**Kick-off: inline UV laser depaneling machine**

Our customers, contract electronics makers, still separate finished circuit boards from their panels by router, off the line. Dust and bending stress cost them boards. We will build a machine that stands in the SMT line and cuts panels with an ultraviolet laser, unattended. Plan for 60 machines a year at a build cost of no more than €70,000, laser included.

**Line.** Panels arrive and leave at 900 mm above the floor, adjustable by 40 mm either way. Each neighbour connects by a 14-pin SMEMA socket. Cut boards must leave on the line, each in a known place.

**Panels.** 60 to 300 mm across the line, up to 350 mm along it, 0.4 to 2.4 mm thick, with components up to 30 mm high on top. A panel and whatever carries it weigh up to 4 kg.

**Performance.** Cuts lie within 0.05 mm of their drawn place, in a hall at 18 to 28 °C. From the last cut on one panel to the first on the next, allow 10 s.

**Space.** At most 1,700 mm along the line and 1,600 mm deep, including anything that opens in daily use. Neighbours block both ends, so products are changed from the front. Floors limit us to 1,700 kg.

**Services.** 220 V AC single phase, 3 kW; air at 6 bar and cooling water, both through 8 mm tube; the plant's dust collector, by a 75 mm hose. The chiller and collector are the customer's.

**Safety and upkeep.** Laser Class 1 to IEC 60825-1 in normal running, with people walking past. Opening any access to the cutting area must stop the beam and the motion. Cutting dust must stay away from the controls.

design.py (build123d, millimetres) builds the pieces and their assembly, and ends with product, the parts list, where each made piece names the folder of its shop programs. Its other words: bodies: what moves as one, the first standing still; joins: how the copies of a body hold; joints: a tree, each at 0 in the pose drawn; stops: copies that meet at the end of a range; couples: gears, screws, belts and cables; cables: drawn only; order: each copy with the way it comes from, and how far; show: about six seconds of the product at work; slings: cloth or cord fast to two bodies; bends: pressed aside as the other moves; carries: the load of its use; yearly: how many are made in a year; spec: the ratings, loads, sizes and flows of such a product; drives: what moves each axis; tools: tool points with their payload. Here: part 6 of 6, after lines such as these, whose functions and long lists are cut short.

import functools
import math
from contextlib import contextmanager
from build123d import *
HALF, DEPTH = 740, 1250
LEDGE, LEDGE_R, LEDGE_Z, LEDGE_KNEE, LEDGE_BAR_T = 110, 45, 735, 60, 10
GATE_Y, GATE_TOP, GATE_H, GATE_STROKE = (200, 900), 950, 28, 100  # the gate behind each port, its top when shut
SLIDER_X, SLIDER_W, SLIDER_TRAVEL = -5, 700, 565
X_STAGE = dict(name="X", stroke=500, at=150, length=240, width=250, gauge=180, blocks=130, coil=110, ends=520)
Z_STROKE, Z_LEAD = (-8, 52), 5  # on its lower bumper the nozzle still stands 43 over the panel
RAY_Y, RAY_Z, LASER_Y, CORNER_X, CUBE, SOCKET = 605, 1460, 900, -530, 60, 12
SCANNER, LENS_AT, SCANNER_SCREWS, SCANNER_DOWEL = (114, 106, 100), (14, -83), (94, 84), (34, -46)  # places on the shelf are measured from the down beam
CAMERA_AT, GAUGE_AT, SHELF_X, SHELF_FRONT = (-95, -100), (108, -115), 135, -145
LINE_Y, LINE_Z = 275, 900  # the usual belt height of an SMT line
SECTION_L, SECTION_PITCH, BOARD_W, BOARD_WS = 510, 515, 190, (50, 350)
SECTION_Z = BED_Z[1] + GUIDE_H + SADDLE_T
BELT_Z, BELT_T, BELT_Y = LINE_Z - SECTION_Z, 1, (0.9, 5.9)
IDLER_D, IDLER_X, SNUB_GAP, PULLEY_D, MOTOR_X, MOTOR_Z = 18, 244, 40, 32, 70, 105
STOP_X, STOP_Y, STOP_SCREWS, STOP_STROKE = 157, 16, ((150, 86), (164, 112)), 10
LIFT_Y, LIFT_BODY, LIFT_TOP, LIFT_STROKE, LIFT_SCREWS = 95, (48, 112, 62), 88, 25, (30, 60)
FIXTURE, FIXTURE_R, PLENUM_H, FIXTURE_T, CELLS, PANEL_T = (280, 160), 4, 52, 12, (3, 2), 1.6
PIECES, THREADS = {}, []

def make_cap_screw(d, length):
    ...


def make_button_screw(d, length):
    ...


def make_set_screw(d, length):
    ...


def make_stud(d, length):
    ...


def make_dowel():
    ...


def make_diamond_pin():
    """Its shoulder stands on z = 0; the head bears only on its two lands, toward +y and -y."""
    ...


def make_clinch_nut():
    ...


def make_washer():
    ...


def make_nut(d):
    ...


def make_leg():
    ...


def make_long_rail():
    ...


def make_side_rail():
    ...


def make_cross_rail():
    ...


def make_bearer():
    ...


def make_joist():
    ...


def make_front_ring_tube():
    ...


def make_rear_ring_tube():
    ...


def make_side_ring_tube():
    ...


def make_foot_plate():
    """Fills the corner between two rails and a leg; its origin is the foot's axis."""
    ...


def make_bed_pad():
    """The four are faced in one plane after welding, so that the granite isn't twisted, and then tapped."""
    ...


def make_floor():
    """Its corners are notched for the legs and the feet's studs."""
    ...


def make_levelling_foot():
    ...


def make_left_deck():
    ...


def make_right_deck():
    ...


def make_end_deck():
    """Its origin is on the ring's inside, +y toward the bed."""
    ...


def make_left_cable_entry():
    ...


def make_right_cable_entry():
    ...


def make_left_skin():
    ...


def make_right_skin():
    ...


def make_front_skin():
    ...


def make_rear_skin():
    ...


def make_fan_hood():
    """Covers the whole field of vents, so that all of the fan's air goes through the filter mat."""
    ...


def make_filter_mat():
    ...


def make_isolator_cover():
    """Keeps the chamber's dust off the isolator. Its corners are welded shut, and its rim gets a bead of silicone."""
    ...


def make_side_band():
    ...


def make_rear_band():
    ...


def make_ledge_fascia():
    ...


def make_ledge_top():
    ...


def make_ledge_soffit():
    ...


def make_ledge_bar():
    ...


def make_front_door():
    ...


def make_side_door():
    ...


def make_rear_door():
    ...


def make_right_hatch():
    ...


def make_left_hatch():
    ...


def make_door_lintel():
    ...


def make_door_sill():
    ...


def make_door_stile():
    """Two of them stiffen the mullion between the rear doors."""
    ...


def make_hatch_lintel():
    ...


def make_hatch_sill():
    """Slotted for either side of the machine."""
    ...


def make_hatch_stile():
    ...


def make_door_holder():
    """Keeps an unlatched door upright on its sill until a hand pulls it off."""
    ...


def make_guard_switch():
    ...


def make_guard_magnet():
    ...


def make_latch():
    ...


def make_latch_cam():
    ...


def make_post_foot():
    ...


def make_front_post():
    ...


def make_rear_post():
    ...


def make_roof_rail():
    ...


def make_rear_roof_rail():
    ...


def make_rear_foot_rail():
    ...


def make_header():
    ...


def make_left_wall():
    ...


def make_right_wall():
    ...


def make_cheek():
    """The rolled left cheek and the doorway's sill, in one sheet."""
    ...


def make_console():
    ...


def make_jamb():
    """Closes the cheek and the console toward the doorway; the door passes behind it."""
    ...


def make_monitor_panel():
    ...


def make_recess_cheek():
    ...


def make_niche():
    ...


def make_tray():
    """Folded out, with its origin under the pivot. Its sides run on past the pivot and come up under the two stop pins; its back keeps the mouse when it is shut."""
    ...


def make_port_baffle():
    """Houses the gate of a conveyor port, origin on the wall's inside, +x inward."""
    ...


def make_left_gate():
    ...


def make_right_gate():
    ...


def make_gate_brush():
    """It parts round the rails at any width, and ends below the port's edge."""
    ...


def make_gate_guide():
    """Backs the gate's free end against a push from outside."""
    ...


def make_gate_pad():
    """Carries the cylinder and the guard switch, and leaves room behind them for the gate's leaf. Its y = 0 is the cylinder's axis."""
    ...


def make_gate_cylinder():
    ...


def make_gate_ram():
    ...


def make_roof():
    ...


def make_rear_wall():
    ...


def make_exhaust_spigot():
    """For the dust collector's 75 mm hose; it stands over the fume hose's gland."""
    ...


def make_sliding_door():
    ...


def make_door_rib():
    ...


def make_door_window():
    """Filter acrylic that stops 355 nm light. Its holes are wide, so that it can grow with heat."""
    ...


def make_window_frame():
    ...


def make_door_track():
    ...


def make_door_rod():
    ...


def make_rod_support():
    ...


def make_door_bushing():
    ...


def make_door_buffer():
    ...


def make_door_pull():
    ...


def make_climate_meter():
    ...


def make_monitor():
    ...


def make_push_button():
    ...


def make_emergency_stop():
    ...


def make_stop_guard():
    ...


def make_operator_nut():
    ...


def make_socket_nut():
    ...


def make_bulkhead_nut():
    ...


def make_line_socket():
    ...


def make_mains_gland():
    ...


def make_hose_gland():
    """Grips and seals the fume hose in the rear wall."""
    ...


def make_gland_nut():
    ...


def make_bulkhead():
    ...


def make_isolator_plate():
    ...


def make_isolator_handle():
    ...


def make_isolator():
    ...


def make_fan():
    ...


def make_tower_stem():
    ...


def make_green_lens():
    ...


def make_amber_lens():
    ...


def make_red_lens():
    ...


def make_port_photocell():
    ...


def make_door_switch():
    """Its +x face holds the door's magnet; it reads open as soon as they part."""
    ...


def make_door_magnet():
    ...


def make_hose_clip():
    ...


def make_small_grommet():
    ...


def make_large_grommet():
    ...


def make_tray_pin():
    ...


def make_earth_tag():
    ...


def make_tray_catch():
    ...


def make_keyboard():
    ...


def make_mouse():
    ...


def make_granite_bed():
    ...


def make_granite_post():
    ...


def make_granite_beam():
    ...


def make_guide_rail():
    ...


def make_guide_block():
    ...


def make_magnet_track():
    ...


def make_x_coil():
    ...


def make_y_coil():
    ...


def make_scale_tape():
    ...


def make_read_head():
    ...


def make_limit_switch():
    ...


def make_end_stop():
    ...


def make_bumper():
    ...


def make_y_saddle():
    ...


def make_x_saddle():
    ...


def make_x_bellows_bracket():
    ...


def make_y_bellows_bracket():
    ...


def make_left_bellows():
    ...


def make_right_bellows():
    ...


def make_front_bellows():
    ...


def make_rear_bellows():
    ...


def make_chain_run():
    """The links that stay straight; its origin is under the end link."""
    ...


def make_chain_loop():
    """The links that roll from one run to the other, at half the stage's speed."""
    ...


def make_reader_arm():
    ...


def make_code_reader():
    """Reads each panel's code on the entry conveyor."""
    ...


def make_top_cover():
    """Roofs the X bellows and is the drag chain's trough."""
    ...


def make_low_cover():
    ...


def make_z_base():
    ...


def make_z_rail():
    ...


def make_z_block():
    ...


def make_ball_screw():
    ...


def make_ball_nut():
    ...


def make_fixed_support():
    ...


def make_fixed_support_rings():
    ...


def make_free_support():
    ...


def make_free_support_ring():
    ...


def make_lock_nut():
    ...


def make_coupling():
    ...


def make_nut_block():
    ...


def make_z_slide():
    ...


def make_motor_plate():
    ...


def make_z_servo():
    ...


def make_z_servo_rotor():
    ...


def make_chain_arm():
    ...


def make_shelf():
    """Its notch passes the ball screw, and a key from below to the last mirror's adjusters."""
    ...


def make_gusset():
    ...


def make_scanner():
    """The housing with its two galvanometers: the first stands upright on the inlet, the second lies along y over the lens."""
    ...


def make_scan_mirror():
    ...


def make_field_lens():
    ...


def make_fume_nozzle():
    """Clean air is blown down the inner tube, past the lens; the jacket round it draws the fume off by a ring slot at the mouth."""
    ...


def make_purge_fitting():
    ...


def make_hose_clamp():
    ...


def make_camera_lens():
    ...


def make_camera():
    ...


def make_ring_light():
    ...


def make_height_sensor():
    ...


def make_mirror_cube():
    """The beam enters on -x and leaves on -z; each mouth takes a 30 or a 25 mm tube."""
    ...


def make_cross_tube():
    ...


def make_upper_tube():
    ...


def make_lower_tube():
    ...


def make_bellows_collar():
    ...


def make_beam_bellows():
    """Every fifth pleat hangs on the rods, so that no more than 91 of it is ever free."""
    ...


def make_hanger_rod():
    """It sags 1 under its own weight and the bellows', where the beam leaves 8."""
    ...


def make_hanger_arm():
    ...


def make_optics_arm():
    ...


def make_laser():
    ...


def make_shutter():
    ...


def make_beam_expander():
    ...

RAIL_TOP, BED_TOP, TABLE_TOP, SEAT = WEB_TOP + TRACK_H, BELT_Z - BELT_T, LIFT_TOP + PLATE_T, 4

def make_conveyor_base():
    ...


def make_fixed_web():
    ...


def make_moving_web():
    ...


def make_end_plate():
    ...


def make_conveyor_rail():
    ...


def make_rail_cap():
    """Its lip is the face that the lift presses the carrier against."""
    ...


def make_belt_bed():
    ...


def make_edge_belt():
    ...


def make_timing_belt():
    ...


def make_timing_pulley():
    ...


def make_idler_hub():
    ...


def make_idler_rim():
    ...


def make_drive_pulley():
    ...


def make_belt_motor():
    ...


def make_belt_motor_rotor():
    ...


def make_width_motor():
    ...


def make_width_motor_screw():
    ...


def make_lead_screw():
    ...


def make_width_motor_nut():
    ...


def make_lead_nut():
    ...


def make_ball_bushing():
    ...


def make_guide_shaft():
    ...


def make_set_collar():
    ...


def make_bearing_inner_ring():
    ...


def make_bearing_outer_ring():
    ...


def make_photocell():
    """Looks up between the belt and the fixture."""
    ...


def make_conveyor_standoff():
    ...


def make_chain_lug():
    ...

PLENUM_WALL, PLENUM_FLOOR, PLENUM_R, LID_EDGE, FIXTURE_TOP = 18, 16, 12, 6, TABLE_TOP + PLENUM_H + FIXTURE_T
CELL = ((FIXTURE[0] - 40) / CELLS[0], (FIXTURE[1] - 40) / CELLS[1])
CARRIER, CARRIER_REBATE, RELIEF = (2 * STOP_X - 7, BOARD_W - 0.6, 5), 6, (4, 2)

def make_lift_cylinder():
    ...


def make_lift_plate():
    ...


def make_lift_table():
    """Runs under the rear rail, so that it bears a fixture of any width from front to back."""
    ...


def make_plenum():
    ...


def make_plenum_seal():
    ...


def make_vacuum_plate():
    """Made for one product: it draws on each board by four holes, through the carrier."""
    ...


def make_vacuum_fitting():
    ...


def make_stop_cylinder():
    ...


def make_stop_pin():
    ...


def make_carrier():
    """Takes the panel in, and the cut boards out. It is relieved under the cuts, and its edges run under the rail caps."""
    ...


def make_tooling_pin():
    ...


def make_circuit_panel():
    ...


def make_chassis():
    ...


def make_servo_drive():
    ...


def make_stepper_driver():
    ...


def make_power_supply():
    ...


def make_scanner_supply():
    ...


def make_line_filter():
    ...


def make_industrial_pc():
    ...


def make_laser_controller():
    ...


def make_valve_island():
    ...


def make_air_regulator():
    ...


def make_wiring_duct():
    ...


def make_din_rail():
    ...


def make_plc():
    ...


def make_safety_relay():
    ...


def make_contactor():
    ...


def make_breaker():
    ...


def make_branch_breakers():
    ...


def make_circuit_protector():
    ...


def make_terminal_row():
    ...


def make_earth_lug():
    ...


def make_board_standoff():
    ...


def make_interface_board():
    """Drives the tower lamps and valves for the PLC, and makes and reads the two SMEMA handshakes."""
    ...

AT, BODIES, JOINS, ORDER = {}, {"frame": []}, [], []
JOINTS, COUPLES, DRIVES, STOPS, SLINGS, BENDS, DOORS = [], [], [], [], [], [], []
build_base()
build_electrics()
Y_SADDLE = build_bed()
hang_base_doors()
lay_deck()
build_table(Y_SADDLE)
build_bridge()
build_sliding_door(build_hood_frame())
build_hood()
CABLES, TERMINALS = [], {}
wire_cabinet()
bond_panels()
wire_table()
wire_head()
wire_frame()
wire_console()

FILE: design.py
if __name__ == "__main__":
    assembly = Compound(children=[
        *[at * make_leg() for at in AT["Leg"]],  # Leg
        *[at * make_long_rail() for at in AT["Long rail"]],  # Long rail
        *[at * make_side_rail() for at in AT["Side rail"]],  # Side rail
        *[at * make_cross_rail() for at in AT["Cross rail"]],  # Cross rail
        *[at * make_foot_plate() for at in AT["Foot plate"]],  # Foot plate
        *[at * make_floor() for at in AT["Floor"]],  # Floor
        *[at * make_bearer() for at in AT["Bearer"]],  # Bearer
        *[at * make_joist() for at in AT["Joist"]],  # Joist
        *[at * make_bed_pad() for at in AT["Bed pad"]],  # Bed pad
        *[at * make_front_ring_tube() for at in AT["Front ring tube"]],  # Front ring tube
        *[at * make_rear_ring_tube() for at in AT["Rear ring tube"]],  # Rear ring tube
        *[at * make_side_ring_tube() for at in AT["Side ring tube"]],  # Side ring tube
        *[at * make_earth_tag() for at in AT["Earth tag"]],  # Earth tag
        *[at * make_left_skin() for at in AT["Left skin"]],  # Left skin
        *[at * make_door_sill() for at in AT["Door sill"]],  # Door sill
        *[at * make_door_lintel() for at in AT["Door lintel"]],  # Door lintel
        *[at * make_door_holder() for at in AT["Door holder"]],  # Door holder
        *[at * make_right_skin() for at in AT["Right skin"]],  # Right skin
        *[at * make_isolator_cover() for at in AT["Isolator cover"]],  # Isolator cover
        *[at * make_front_skin() for at in AT["Front skin"]],  # Front skin
        *[at * make_rear_skin() for at in AT["Rear skin"]],  # Rear skin
        *[at * make_levelling_foot() for at in AT["Levelling foot"]],  # Levelling foot
        *[at * make_ledge_bar() for at in AT["Ledge bar"]],  # Ledge bar
        *[at * make_ledge_top() for at in AT["Ledge top"]],  # Ledge top
        *[at * make_ledge_fascia() for at in AT["Ledge fascia"]],  # Ledge fascia
        *[at * make_ledge_soffit() for at in AT["Ledge soffit"]],  # Ledge soffit
        *[at * make_rear_band() for at in AT["Rear band"]],  # Rear band
        *[at * make_washer() for at in AT["Washer"]],  # Washer
        *[at * make_side_band() for at in AT["Side band"]],  # Side band
        *[at * make_filter_mat() for at in AT["Filter mat"]],  # Filter mat
        *[at * make_fan_hood() for at in AT["Fan hood"]],  # Fan hood
        *[at * make_fan() for at in AT["Fan"]],  # Fan
        *[at * make_line_socket() for at in AT["Line socket"]],  # Line socket
        *[at * make_socket_nut() for at in AT["Socket nut"]],  # Socket nut
        *[at * make_bulkhead() for at in AT["Bulkhead"]],  # Bulkhead
        *[at * make_bulkhead_nut() for at in AT["Bulkhead nut"]],  # Bulkhead nut
        *[at * make_mains_gland() for at in AT["Mains gland"]],  # Mains gland
        *[at * make_isolator() for at in AT["Isolator"]],  # Isolator
        *[at * make_isolator_plate() for at in AT["Isolator plate"]],  # Isolator plate
        *[at * make_isolator_handle() for at in AT["Isolator handle"]],  # Isolator handle
        *[at * make_chassis() for at in AT["Chassis"]],  # Chassis
        *[at * make_board_standoff() for at in AT["Board standoff"]],  # Board standoff
        *[at * make_interface_board() for at in AT["Interface board"]],  # Interface board
        *[at * make_servo_drive() for at in AT["Servo drive"]],  # Servo drive
        *[at * make_stepper_driver() for at in AT["Stepper driver"]],  # Stepper driver
        *[at * make_power_supply() for at in AT["Power supply"]],  # Power supply
        *[at * make_scanner_supply() for at in AT["Scanner supply"]],  # Scanner supply
        *[at * make_line_filter() for at in AT["Line filter"]],  # Line filter
        *[at * make_wiring_duct() for at in AT["Wiring duct"]],  # Wiring duct
        *[at * make_din_rail() for at in AT["DIN rail"]],  # DIN rail
        *[at * make_plc() for at in AT["PLC"]],  # PLC
        *[at * make_safety_relay() for at in AT["Safety relay"]],  # Safety relay
        *[at * make_circuit_protector() for at in AT["Circuit protector"]],  # Circuit protector
        *[at * make_contactor() for at in AT["Contactor"]],  # Contactor
        *[at * make_breaker() for at in AT["Breaker"]],  # Breaker
        *[at * make_branch_breakers() for at in AT["Branch breakers"]],  # Branch breakers
        *[at * make_terminal_row() for at in AT["Terminal row"]],  # Terminal row
        *[at * make_earth_lug() for at in AT["Earth lug"]],  # Earth lug
        *[at * make_industrial_pc() for at in AT["Industrial PC"]],  # Industrial PC
        *[at * make_laser_controller() for at in AT["Laser controller"]],  # Laser controller
        *[at * make_valve_island() for at in AT["Valve island"]],  # Valve island
        *[at * make_air_regulator() for at in AT["Air regulator"]],  # Air regulator
        *[at * make_granite_bed() for at in AT["Granite bed"]],  # Granite bed
        *[at * make_granite_post() for at in AT["Granite post"]],  # Granite post
        *[at * make_guide_rail() for at in AT["Guide rail"]],  # Guide rail
        *[at * make_magnet_track() for at in AT["Magnet track"]],  # Magnet track
        *[at * make_scale_tape() for at in AT["Scale tape"]],  # Scale tape
        *[at * make_y_saddle() for at in AT["Y saddle"]],  # Y saddle
        *[at * make_y_coil() for at in AT["Y coil"]],  # Y coil
        *[at * make_guide_block() for at in AT["Guide block"]],  # Guide block
        *[at * make_read_head() for at in AT["Read head"]],  # Read head
        *[at * make_limit_switch() for at in AT["Limit switch"]],  # Limit switch
        *[at * make_end_stop() for at in AT["End stop"]],  # End stop
        *[at * make_bumper() for at in AT["Bumper"]],  # Bumper
        *[at * make_y_bellows_bracket() for at in AT["Y bellows bracket"]],  # Y bellows bracket
        *[at * make_small_grommet() for at in AT["Small grommet"]],  # Small grommet
        *[at * make_front_bellows() for at in AT["Front bellows"]],  # Front bellows
        *[at * make_rear_bellows() for at in AT["Rear bellows"]],  # Rear bellows
        *[at * make_front_door() for at in AT["Front door"]],  # Front door
        *[at * make_latch() for at in AT["Latch"]],  # Latch
        *[at * make_latch_cam() for at in AT["Latch cam"]],  # Latch cam
        *[at * make_side_door() for at in AT["Side door"]],  # Side door
        *[at * make_left_deck() for at in AT["Left deck"]],  # Left deck
        *[at * make_left_cable_entry() for at in AT["Left cable entry"]],  # Left cable entry
        *[at * make_right_deck() for at in AT["Right deck"]],  # Right deck
        *[at * make_right_cable_entry() for at in AT["Right cable entry"]],  # Right cable entry
        *[at * make_end_deck() for at in AT["End deck"]],  # End deck
        *[at * make_dowel() for at in AT["Dowel"]],  # Dowel
        *[at * make_conveyor_base() for at in AT["Conveyor base"]],  # Conveyor base
        *[at * make_chain_lug() for at in AT["Chain lug"]],  # Chain lug
        *[at * make_clinch_nut() for at in AT["Clinch nut"]],  # Clinch nut
        *[at * make_fixed_web() for at in AT["Fixed web"]],  # Fixed web
        *[at * make_bearing_inner_ring() for at in AT["Bearing inner ring"]],  # Bearing inner ring
        *[at * make_bearing_outer_ring() for at in AT["Bearing outer ring"]],  # Bearing outer ring
        *[at * make_guide_shaft() for at in AT["Guide shaft"]],  # Guide shaft
        *[at * make_set_collar() for at in AT["Set collar"]],  # Set collar
        *[at * make_moving_web() for at in AT["Moving web"]],  # Moving web
        *[at * make_ball_bushing() for at in AT["Ball bushing"]],  # Ball bushing
        *[at * make_lead_screw() for at in AT["Lead screw"]],  # Lead screw
        *[at * make_lead_nut() for at in AT["Lead nut"]],  # Lead nut
        *[at * make_end_plate() for at in AT["End plate"]],  # End plate
        *[at * make_width_motor() for at in AT["Width motor"]],  # Width motor
        *[at * make_width_motor_screw() for at in AT["Width motor screw"]],  # Width motor screw
        *[at * make_width_motor_nut() for at in AT["Width motor nut"]],  # Width motor nut
        *[at * make_timing_pulley() for at in AT["Timing pulley"]],  # Timing pulley
        *[at * make_timing_belt() for at in AT["Timing belt"]],  # Timing belt
        *[at * make_photocell() for at in AT["Photocell"]],  # Photocell
        *[at * make_belt_motor() for at in AT["Belt motor"]],  # Belt motor
        *[at * make_belt_motor_rotor() for at in AT["Belt motor rotor"]],  # Belt motor rotor
        *[at * make_drive_pulley() for at in AT["Drive pulley"]],  # Drive pulley
        *[at * make_conveyor_rail() for at in AT["Conveyor rail"]],  # Conveyor rail
        *[at * make_belt_bed() for at in AT["Belt bed"]],  # Belt bed
        *[at * make_idler_hub() for at in AT["Idler hub"]],  # Idler hub
        *[at * make_idler_rim() for at in AT["Idler rim"]],  # Idler rim
        *[at * make_rail_cap() for at in AT["Rail cap"]],  # Rail cap
        *[at * make_edge_belt() for at in AT["Edge belt"]],  # Edge belt
        *[at * make_stop_cylinder() for at in AT["Stop cylinder"]],  # Stop cylinder
        *[at * make_stop_pin() for at in AT["Stop pin"]],  # Stop pin
        *[at * make_lift_cylinder() for at in AT["Lift cylinder"]],  # Lift cylinder
        *[at * make_lift_plate() for at in AT["Lift plate"]],  # Lift plate
        *[at * make_lift_table() for at in AT["Lift table"]],  # Lift table
        *[at * make_plenum() for at in AT["Plenum"]],  # Plenum
        *[at * make_vacuum_fitting() for at in AT["Vacuum fitting"]],  # Vacuum fitting
        *[at * make_plenum_seal() for at in AT["Plenum seal"]],  # Plenum seal
        *[at * make_vacuum_plate() for at in AT["Vacuum plate"]],  # Vacuum plate
        *[at * make_carrier() for at in AT["Carrier"]],  # Carrier
        *[at * make_tooling_pin() for at in AT["Tooling pin"]],  # Tooling pin
        *[at * make_circuit_panel() for at in AT["Circuit panel"]],  # Circuit panel
        *[at * make_chain_run() for at in AT["Chain run"]],  # Chain run
        *[at * make_chain_loop() for at in AT["Chain loop"]],  # Chain loop
        *[at * make_conveyor_standoff() for at in AT["Conveyor standoff"]],  # Conveyor standoff
        *[at * make_granite_beam() for at in AT["Granite beam"]],  # Granite beam
        *[at * make_x_saddle() for at in AT["X saddle"]],  # X saddle
        *[at * make_x_coil() for at in AT["X coil"]],  # X coil
        *[at * make_x_bellows_bracket() for at in AT["X bellows bracket"]],  # X bellows bracket
        *[at * make_left_bellows() for at in AT["Left bellows"]],  # Left bellows
        *[at * make_right_bellows() for at in AT["Right bellows"]],  # Right bellows
        *[at * make_reader_arm() for at in AT["Reader arm"]],  # Reader arm
        *[at * make_code_reader() for at in AT["Code reader"]],  # Code reader
        *[at * make_top_cover() for at in AT["Top cover"]],  # Top cover
        *[at * make_low_cover() for at in AT["Low cover"]],  # Low cover
        *[at * make_z_base() for at in AT["Z base"]],  # Z base
        *[at * make_z_rail() for at in AT["Z rail"]],  # Z rail
        *[at * make_z_block() for at in AT["Z block"]],  # Z block
        *[at * make_ball_screw() for at in AT["Ball screw"]],  # Ball screw
        *[at * make_ball_nut() for at in AT["Ball nut"]],  # Ball nut
        *[at * make_nut_block() for at in AT["Nut block"]],  # Nut block
        *[at * make_fixed_support() for at in AT["Fixed support"]],  # Fixed support
        *[at * make_fixed_support_rings() for at in AT["Fixed support rings"]],  # Fixed support rings
        *[at * make_free_support() for at in AT["Free support"]],  # Free support
        *[at * make_free_support_ring() for at in AT["Free support ring"]],  # Free support ring
        *[at * make_lock_nut() for at in AT["Lock nut"]],  # Lock nut
        *[at * make_coupling() for at in AT["Coupling"]],  # Coupling
        *[at * make_z_slide() for at in AT["Z slide"]],  # Z slide
        *[at * make_shelf() for at in AT["Shelf"]],  # Shelf
        *[at * make_mirror_cube() for at in AT["Mirror cube"]],  # Mirror cube
        *[at * make_lower_tube() for at in AT["Lower tube"]],  # Lower tube

        *[at * make_diamond_pin() for at in AT["Diamond pin"]],  # Diamond pin
        *[at * make_scanner() for at in AT["Scanner"]],  # Scanner
        *[at * make_scan_mirror() for at in AT["Scan mirror"]],  # Scan mirror
        *[at * make_field_lens() for at in AT["Field lens"]],  # Field lens
        *[at * make_fume_nozzle() for at in AT["Fume nozzle"]],  # Fume nozzle
        *[at * make_hose_clamp() for at in AT["Hose clamp"]],  # Hose clamp
        *[at * make_purge_fitting() for at in AT["Purge fitting"]],  # Purge fitting
        *[at * make_camera_lens() for at in AT["Camera lens"]],  # Camera lens
        *[at * make_camera() for at in AT["Camera"]],  # Camera
        *[at * make_ring_light() for at in AT["Ring light"]],  # Ring light
        *[at * make_height_sensor() for at in AT["Height sensor"]],  # Height sensor
        *[at * make_gusset() for at in AT["Gusset"]],  # Gusset
        *[at * make_motor_plate() for at in AT["Motor plate"]],  # Motor plate
        *[at * make_upper_tube() for at in AT["Upper tube"]],  # Upper tube
        *[at * make_z_servo() for at in AT["Z servo"]],  # Z servo
        *[at * make_z_servo_rotor() for at in AT["Z servo rotor"]],  # Z servo rotor
        *[at * make_chain_arm() for at in AT["Chain arm"]],  # Chain arm
        *[at * make_laser() for at in AT["Laser"]],  # Laser
        *[at * make_shutter() for at in AT["Shutter"]],  # Shutter
        *[at * make_optics_arm() for at in AT["Optics arm"]],  # Optics arm
        *[at * make_cross_tube() for at in AT["Cross tube"]],  # Cross tube
        *[at * make_beam_expander() for at in AT["Beam expander"]],  # Beam expander
        *[at * make_bellows_collar() for at in AT["Bellows collar"]],  # Bellows collar
        *[at * make_hanger_arm() for at in AT["Hanger arm"]],  # Hanger arm
        *[at * make_beam_bellows() for at in AT["Beam bellows"]],  # Beam bellows
        *[at * make_hanger_rod() for at in AT["Hanger rod"]],  # Hanger rod
        *[at * make_post_foot() for at in AT["Post foot"]],  # Post foot
        *[at * make_front_post() for at in AT["Front post"]],  # Front post
        *[at * make_rear_post() for at in AT["Rear post"]],  # Rear post
        *[at * make_roof_rail() for at in AT["Roof rail"]],  # Roof rail
        *[at * make_header() for at in AT["Header"]],  # Header
        *[at * make_rear_roof_rail() for at in AT["Rear roof rail"]],  # Rear roof rail
        *[at * make_rear_foot_rail() for at in AT["Rear foot rail"]],  # Rear foot rail
        *[at * make_door_switch() for at in AT["Door switch"]],  # Door switch
        *[at * make_hose_clip() for at in AT["Hose clip"]],  # Hose clip
        *[at * make_door_rod() for at in AT["Door rod"]],  # Door rod
        *[at * make_door_bushing() for at in AT["Door bushing"]],  # Door bushing
        *[at * make_door_buffer() for at in AT["Door buffer"]],  # Door buffer
        *[at * make_rod_support() for at in AT["Rod support"]],  # Rod support
        *[at * make_sliding_door() for at in AT["Sliding door"]],  # Sliding door
        *[at * make_door_rib() for at in AT["Door rib"]],  # Door rib
        *[at * make_door_window() for at in AT["Door window"]],  # Door window
        *[at * make_window_frame() for at in AT["Window frame"]],  # Window frame
        *[at * make_door_pull() for at in AT["Door pull"]],  # Door pull
        *[at * make_door_magnet() for at in AT["Door magnet"]],  # Door magnet
        *[at * make_left_wall() for at in AT["Left wall"]],  # Left wall
        *[at * make_cheek() for at in AT["Cheek"]],  # Cheek
        *[at * make_jamb() for at in AT["Jamb"]],  # Jamb
        *[at * make_hatch_sill() for at in AT["Hatch sill"]],  # Hatch sill
        *[at * make_hatch_lintel() for at in AT["Hatch lintel"]],  # Hatch lintel
        *[at * make_hatch_stile() for at in AT["Hatch stile"]],  # Hatch stile
        *[at * make_guard_switch() for at in AT["Guard switch"]],  # Guard switch
        *[at * make_climate_meter() for at in AT["Climate meter"]],  # Climate meter
        *[at * make_gate_pad() for at in AT["Gate pad"]],  # Gate pad
        *[at * make_gate_guide() for at in AT["Gate guide"]],  # Gate guide
        *[at * make_gate_cylinder() for at in AT["Gate cylinder"]],  # Gate cylinder
        *[at * make_gate_ram() for at in AT["Gate ram"]],  # Gate ram
        *[at * make_left_gate() for at in AT["Left gate"]],  # Left gate
        *[at * make_gate_brush() for at in AT["Gate brush"]],  # Gate brush
        *[at * make_guard_magnet() for at in AT["Guard magnet"]],  # Guard magnet
        *[at * make_port_baffle() for at in AT["Port baffle"]],  # Port baffle
        *[at * make_port_photocell() for at in AT["Port photocell"]],  # Port photocell
        *[at * make_left_hatch() for at in AT["Left hatch"]],  # Left hatch
        *[at * make_right_wall() for at in AT["Right wall"]],  # Right wall
        *[at * make_console() for at in AT["Console"]],  # Console
        *[at * make_monitor_panel() for at in AT["Monitor panel"]],  # Monitor panel
        *[at * make_recess_cheek() for at in AT["Recess cheek"]],  # Recess cheek
        *[at * make_niche() for at in AT["Niche"]],  # Niche
        *[at * make_monitor() for at in AT["Monitor"]],  # Monitor
        *[at * make_push_button() for at in AT["Push button"]],  # Push button
        *[at * make_operator_nut() for at in AT["Operator nut"]],  # Operator nut
        *[at * make_stop_guard() for at in AT["Stop guard"]],  # Stop guard
        *[at * make_emergency_stop() for at in AT["Emergency stop"]],  # Emergency stop
        *[at * make_large_grommet() for at in AT["Large grommet"]],  # Large grommet
        *[at * make_tray_catch() for at in AT["Tray catch"]],  # Tray catch
        *[at * make_tray() for at in AT["Tray"]],  # Tray
        *[at * make_tray_pin() for at in AT["Tray pin"]],  # Tray pin
        *[at * make_keyboard() for at in AT["Keyboard"]],  # Keyboard
        *[at * make_mouse() for at in AT["Mouse"]],  # Mouse
        *[at * make_right_gate() for at in AT["Right gate"]],  # Right gate
        *[at * make_right_hatch() for at in AT["Right hatch"]],  # Right hatch
        *[at * make_door_track() for at in AT["Door track"]],  # Door track
        *[at * make_rear_wall() for at in AT["Rear wall"]],  # Rear wall
        *[at * make_door_stile() for at in AT["Door stile"]],  # Door stile
        *[at * make_rear_door() for at in AT["Rear door"]],  # Rear door
        *[at * make_hose_gland() for at in AT["Hose gland"]],  # Hose gland
        *[at * make_gland_nut() for at in AT["Gland nut"]],  # Gland nut
        *[at * make_exhaust_spigot() for at in AT["Exhaust spigot"]],  # Exhaust spigot
        *[at * make_roof() for at in AT["Roof"]],  # Roof
        *[at * make_tower_stem() for at in AT["Tower stem"]],  # Tower stem
        *[at * make_green_lens() for at in AT["Green lens"]],  # Green lens
        *[at * make_amber_lens() for at in AT["Amber lens"]],  # Amber lens
        *[at * make_red_lens() for at in AT["Red lens"]],  # Red lens
        *[at * make_button_screw(3, 6) for at in AT["Button screw M3x6"]],  # Button screw M3x6
        *[at * make_button_screw(3, 8) for at in AT["Button screw M3x8"]],  # Button screw M3x8
        *[at * make_button_screw(3, 12) for at in AT["Button screw M3x12"]],  # Button screw M3x12
        *[at * make_button_screw(4, 8) for at in AT["Button screw M4x8"]],  # Button screw M4x8
        *[at * make_button_screw(4, 10) for at in AT["Button screw M4x10"]],  # Button screw M4x10
        *[at * make_button_screw(4, 12) for at in AT["Button screw M4x12"]],  # Button screw M4x12
        *[at * make_button_screw(5, 8) for at in AT["Button screw M5x8"]],  # Button screw M5x8
        *[at * make_button_screw(5, 10) for at in AT["Button screw M5x10"]],  # Button screw M5x10
        *[at * make_button_screw(5, 12) for at in AT["Button screw M5x12"]],  # Button screw M5x12
        *[at * make_button_screw(5, 16) for at in AT["Button screw M5x16"]],  # Button screw M5x16
        *[at * make_button_screw(6, 10) for at in AT["Button screw M6x10"]],  # Button screw M6x10
        *[at * make_button_screw(6, 12) for at in AT["Button screw M6x12"]],  # Button screw M6x12
        *[at * make_cap_screw(3, 20) for at in AT["Cap screw M3x20"]],  # Cap screw M3x20
        *[at * make_cap_screw(3, 25) for at in AT["Cap screw M3x25"]],  # Cap screw M3x25
        *[at * make_cap_screw(4, 10) for at in AT["Cap screw M4x10"]],  # Cap screw M4x10
        *[at * make_cap_screw(4, 12) for at in AT["Cap screw M4x12"]],  # Cap screw M4x12
        *[at * make_cap_screw(4, 16) for at in AT["Cap screw M4x16"]],  # Cap screw M4x16
        *[at * make_cap_screw(4, 20) for at in AT["Cap screw M4x20"]],  # Cap screw M4x20
        *[at * make_cap_screw(4, 30) for at in AT["Cap screw M4x30"]],  # Cap screw M4x30
        *[at * make_cap_screw(4, 35) for at in AT["Cap screw M4x35"]],  # Cap screw M4x35
        *[at * make_cap_screw(4, 40) for at in AT["Cap screw M4x40"]],  # Cap screw M4x40
        *[at * make_cap_screw(5, 12) for at in AT["Cap screw M5x12"]],  # Cap screw M5x12
        *[at * make_cap_screw(5, 16) for at in AT["Cap screw M5x16"]],  # Cap screw M5x16
        *[at * make_cap_screw(5, 20) for at in AT["Cap screw M5x20"]],  # Cap screw M5x20
        *[at * make_cap_screw(5, 30) for at in AT["Cap screw M5x30"]],  # Cap screw M5x30
        *[at * make_cap_screw(5, 50) for at in AT["Cap screw M5x50"]],  # Cap screw M5x50
        *[at * make_cap_screw(5, 70) for at in AT["Cap screw M5x70"]],  # Cap screw M5x70
        *[at * make_cap_screw(6, 12) for at in AT["Cap screw M6x12"]],  # Cap screw M6x12
        *[at * make_cap_screw(6, 16) for at in AT["Cap screw M6x16"]],  # Cap screw M6x16
        *[at * make_cap_screw(6, 20) for at in AT["Cap screw M6x20"]],  # Cap screw M6x20
        *[at * make_cap_screw(6, 25) for at in AT["Cap screw M6x25"]],  # Cap screw M6x25
        *[at * make_cap_screw(6, 40) for at in AT["Cap screw M6x40"]],  # Cap screw M6x40
        *[at * make_cap_screw(6, 45) for at in AT["Cap screw M6x45"]],  # Cap screw M6x45
        *[at * make_cap_screw(6, 90) for at in AT["Cap screw M6x90"]],  # Cap screw M6x90
        *[at * make_cap_screw(8, 16) for at in AT["Cap screw M8x16"]],  # Cap screw M8x16
        *[at * make_cap_screw(12, 150) for at in AT["Cap screw M12x150"]],  # Cap screw M12x150
        *[at * make_cap_screw(12, 160) for at in AT["Cap screw M12x160"]],  # Cap screw M12x160
        *[at * make_cap_screw(12, 300) for at in AT["Cap screw M12x300"]],  # Cap screw M12x300
        *[at * make_nut(4) for at in AT["Nut M4"]],  # Nut M4
        *[at * make_nut(5) for at in AT["Nut M5"]],  # Nut M5
        *[at * make_nut(20) for at in AT["Nut M20"]],  # Nut M20
        *[at * make_set_screw(4, 5) for at in AT["Set screw M4x5"]],  # Set screw M4x5
        *[at * make_set_screw(4, 6) for at in AT["Set screw M4x6"]],  # Set screw M4x6
        *[at * make_set_screw(4, 12) for at in AT["Set screw M4x12"]],  # Set screw M4x12
        *[at * make_stud(4, 10) for at in AT["Stud M4x10"]],  # Stud M4x10
        *[at * make_stud(4, 15) for at in AT["Stud M4x15"]],  # Stud M4x15
        *[at * make_stud(4, 20) for at in AT["Stud M4x20"]],  # Stud M4x20
        *[at * make_stud(4, 30) for at in AT["Stud M4x30"]],  # Stud M4x30
        *[at * make_stud(4, 35) for at in AT["Stud M4x35"]],  # Stud M4x35
    ])

TOOL_POINT = [X_STAGE["at"] + LENS_AT[0], RAY_Y + LENS_AT[1], SECTION_Z + RAIL_TOP + RELIEF[1] + PANEL_T]  # the focus, on the clamped panel


def feed(mm):
    """The carrier and the belts under it."""
    return {"panel": mm, **{f"{name} {side} belt": round(mm * 360 / (math.pi * PULLEY_D)) for name in ("entry", "table", "exit") for side in ("front", "rear")}}


def over(x, y, tool=LENS_AT):
    """The stages' places that bring this point of the fixture under the lens or the camera."""
    return {"X": x - X_STAGE["at"] - tool[0], "Y": RAY_Y + tool[1] - LINE_Y - LIFT_Y - y}


def cut(x, y):
    return [{"move": {**over(x, y), "scan x": -6, "scan y": -6}, "seconds": 0.5}, {"move": {"scan x": 6, "scan y": 6}, "seconds": 0.3, "steady": True}]


product = {
    "name": "Inline laser PCB depaneling machine",
    "yearly": 60,

    "pieces": PIECES, "bodies": BODIES, "joins": JOINS, "joints": JOINTS, "stops": STOPS, "couples": COUPLES, "slings": SLINGS, "bends": BENDS, "drives": DRIVES,
    "tools": [{"on": "Field lens-1", "at": TOOL_POINT, "payload_kg": 0}, {"on": "Vacuum plate-1", "at": [0, LINE_Y + LIFT_Y, SECTION_Z + FIXTURE_TOP], "payload_kg": 4}],
    "carries": [{"on": ["Vacuum plate-1"], "newtons": 40}],
    # Rails
    #   220 V AC, 16 A, 2.5 mm2: mains gland > isolator > breaker > line filter > terminal row > branch breakers
    #   220 V AC, seven branches of 6 A, 0.75 mm2: 24 V supply, PC, laser controller and servo drives 1 to 3, which stay on; the scanner supply, through both contactors
    #   24 V, 25 A, 4 mm2: power supply > circuit protector, whose channels are
    #     2 A each, 0.5 mm2: PLC, safety relay, interface board, terminal row (fans, monitor), servo drive 3 (Z brake)
    #     three of 6 A, 1 mm2: through both contactors in series to the stepper drivers
    #   +-15 V, 4 A: scanner supply > scan head
    #   air, 6 bar: bulkhead > regulator > dump valve > valves > lift, stop, both gates, lens purge, and vacuum ejector > plenum > vacuum plate > carrier
    #   water: rear wall's bulkheads > laser and back, all above the deck; the laser's flow switch stops it
    #   earth: mains lead > terminal row > chassis and base; base > walls, roof and each lift-off door; the motors and the isolator's cover by their leads' earth core
    #   the sliding door and the tray carry no electrics, and are earthed through their steel bushings and pins
    # Drives; each servo drive gives 3 A, 9 A peak, through an 8 mm lead of 4 x 0.75 mm2 (three phases and earth) and a pair of 0.34 mm2
    #   X coil, 2.3 A, 7 A peak: servo drive 1, its thermistor on the pair; its read head (5 mm lead) and both limit switches (4 mm) return to it; X drag chain
    #   Y coil, 3 A, 9 A peak: servo drive 2; thermistor, read head and limit switches likewise; Y drag chain
    #   Z servo, 1.6 A, 4.8 A peak: servo drive 3, its 24 V 0.3 A brake on the pair; encoder (5 mm) and limit switches; X drag chain
    #   belt and width steppers, 2 A each: stepper drivers 1 (entry), 2 (table, Y drag chain) and 3 (exit), 3 A an axis, 5 mm leads of 4 x 0.5 mm2
    #   galvanometers: the drivers in the scan head; XY2-100 from the PC (6 mm), X drag chain
    #   laser: laser controller, 14 mm umbilical
    #   in both drag chains a divider keeps the motor leads from the signal leads
    # Inputs and outputs
    #   PC: camera, ring light, height sensor (X drag chain), code reader, monitor, keyboard; Ethernet to PLC, drives and laser controller
    #   PLC, 17 of 24 inputs: five photocells, six reed switches of lift and gates, vacuum and pressure switches, start and stop buttons, two SMEMA signals
    #   PLC, 15 of 24 outputs: eight to the interface board, three valves (gates, purge), three button lamps, the request to unlock the door
    #   PLC, RS-485: one bus through the three stepper drivers, which make their own steps
    #   interface board, from the PLC: lift and stop valves, ejector, three tower lamps, both SMEMA sockets
    #   safety relay, in, two channels each: emergency stop, door switch, guard switches of two hatches, two rear doors and two gates; reset button, shutter's and contactors' mirror contacts
    #   safety relay, out: safe torque off of servo drives 1 to 3, both contactors, laser interlock, shutter, dump valve, door lock
    #     the stop, or any open door or hatch, shuts the shutter, stops the beam, brakes the stages and takes the torque off every drive; the Z brake sets, and the door unlocks after 0.5 s
    #     laser controller and servo drives keep their mains, so the laser stays warm and the scales keep their count
    #     an open gate keeps the shutter shut and the torque off Y, while a panel passes
    #   fans, 0.13 A each: terminal row, 4 mm two-core leads
    "cables": CABLES,
    "order": ORDER,
    "show": [{"move": {"stop": STOP_STROKE, "lift": BELT_Z - FIXTURE_TOP, "Z": Z_STROKE[1], "left gate": -GATE_STROKE, "right gate": -GATE_STROKE}, "seconds": 0.5},
             {"move": {**over(-1.5 * CELL[0], -CELL[1], CAMERA_AT), "Z": 10}, "seconds": 0.8},
             {"move": {"Z": 0}, "light": True, "seconds": 0.2},
             *cut(-1.5 * CELL[0], CELL[1]), *cut(-0.5 * CELL[0], -CELL[1]), *cut(0.5 * CELL[0], 0),
             {"move": {"X": 0, "Y": 0, "Z": 0, "scan x": 0, "scan y": 0, "lift": 0, "stop": 0, "left gate": 0, "right gate": 0}, "seconds": 0.6},
             {"move": feed(SECTION_PITCH + 150), "seconds": 1.2, "steady": True},
             {"move": {"door": -SLIDER_TRAVEL, "entry width": 100}, "seconds": 0.8}],
    "spec": {"size": [2 * HALF, DEPTH + LEDGE, None], "grams": 1500000, "volts": 220, "watts": 3000},  # body and ledge, without the rail ends and the open tray
}
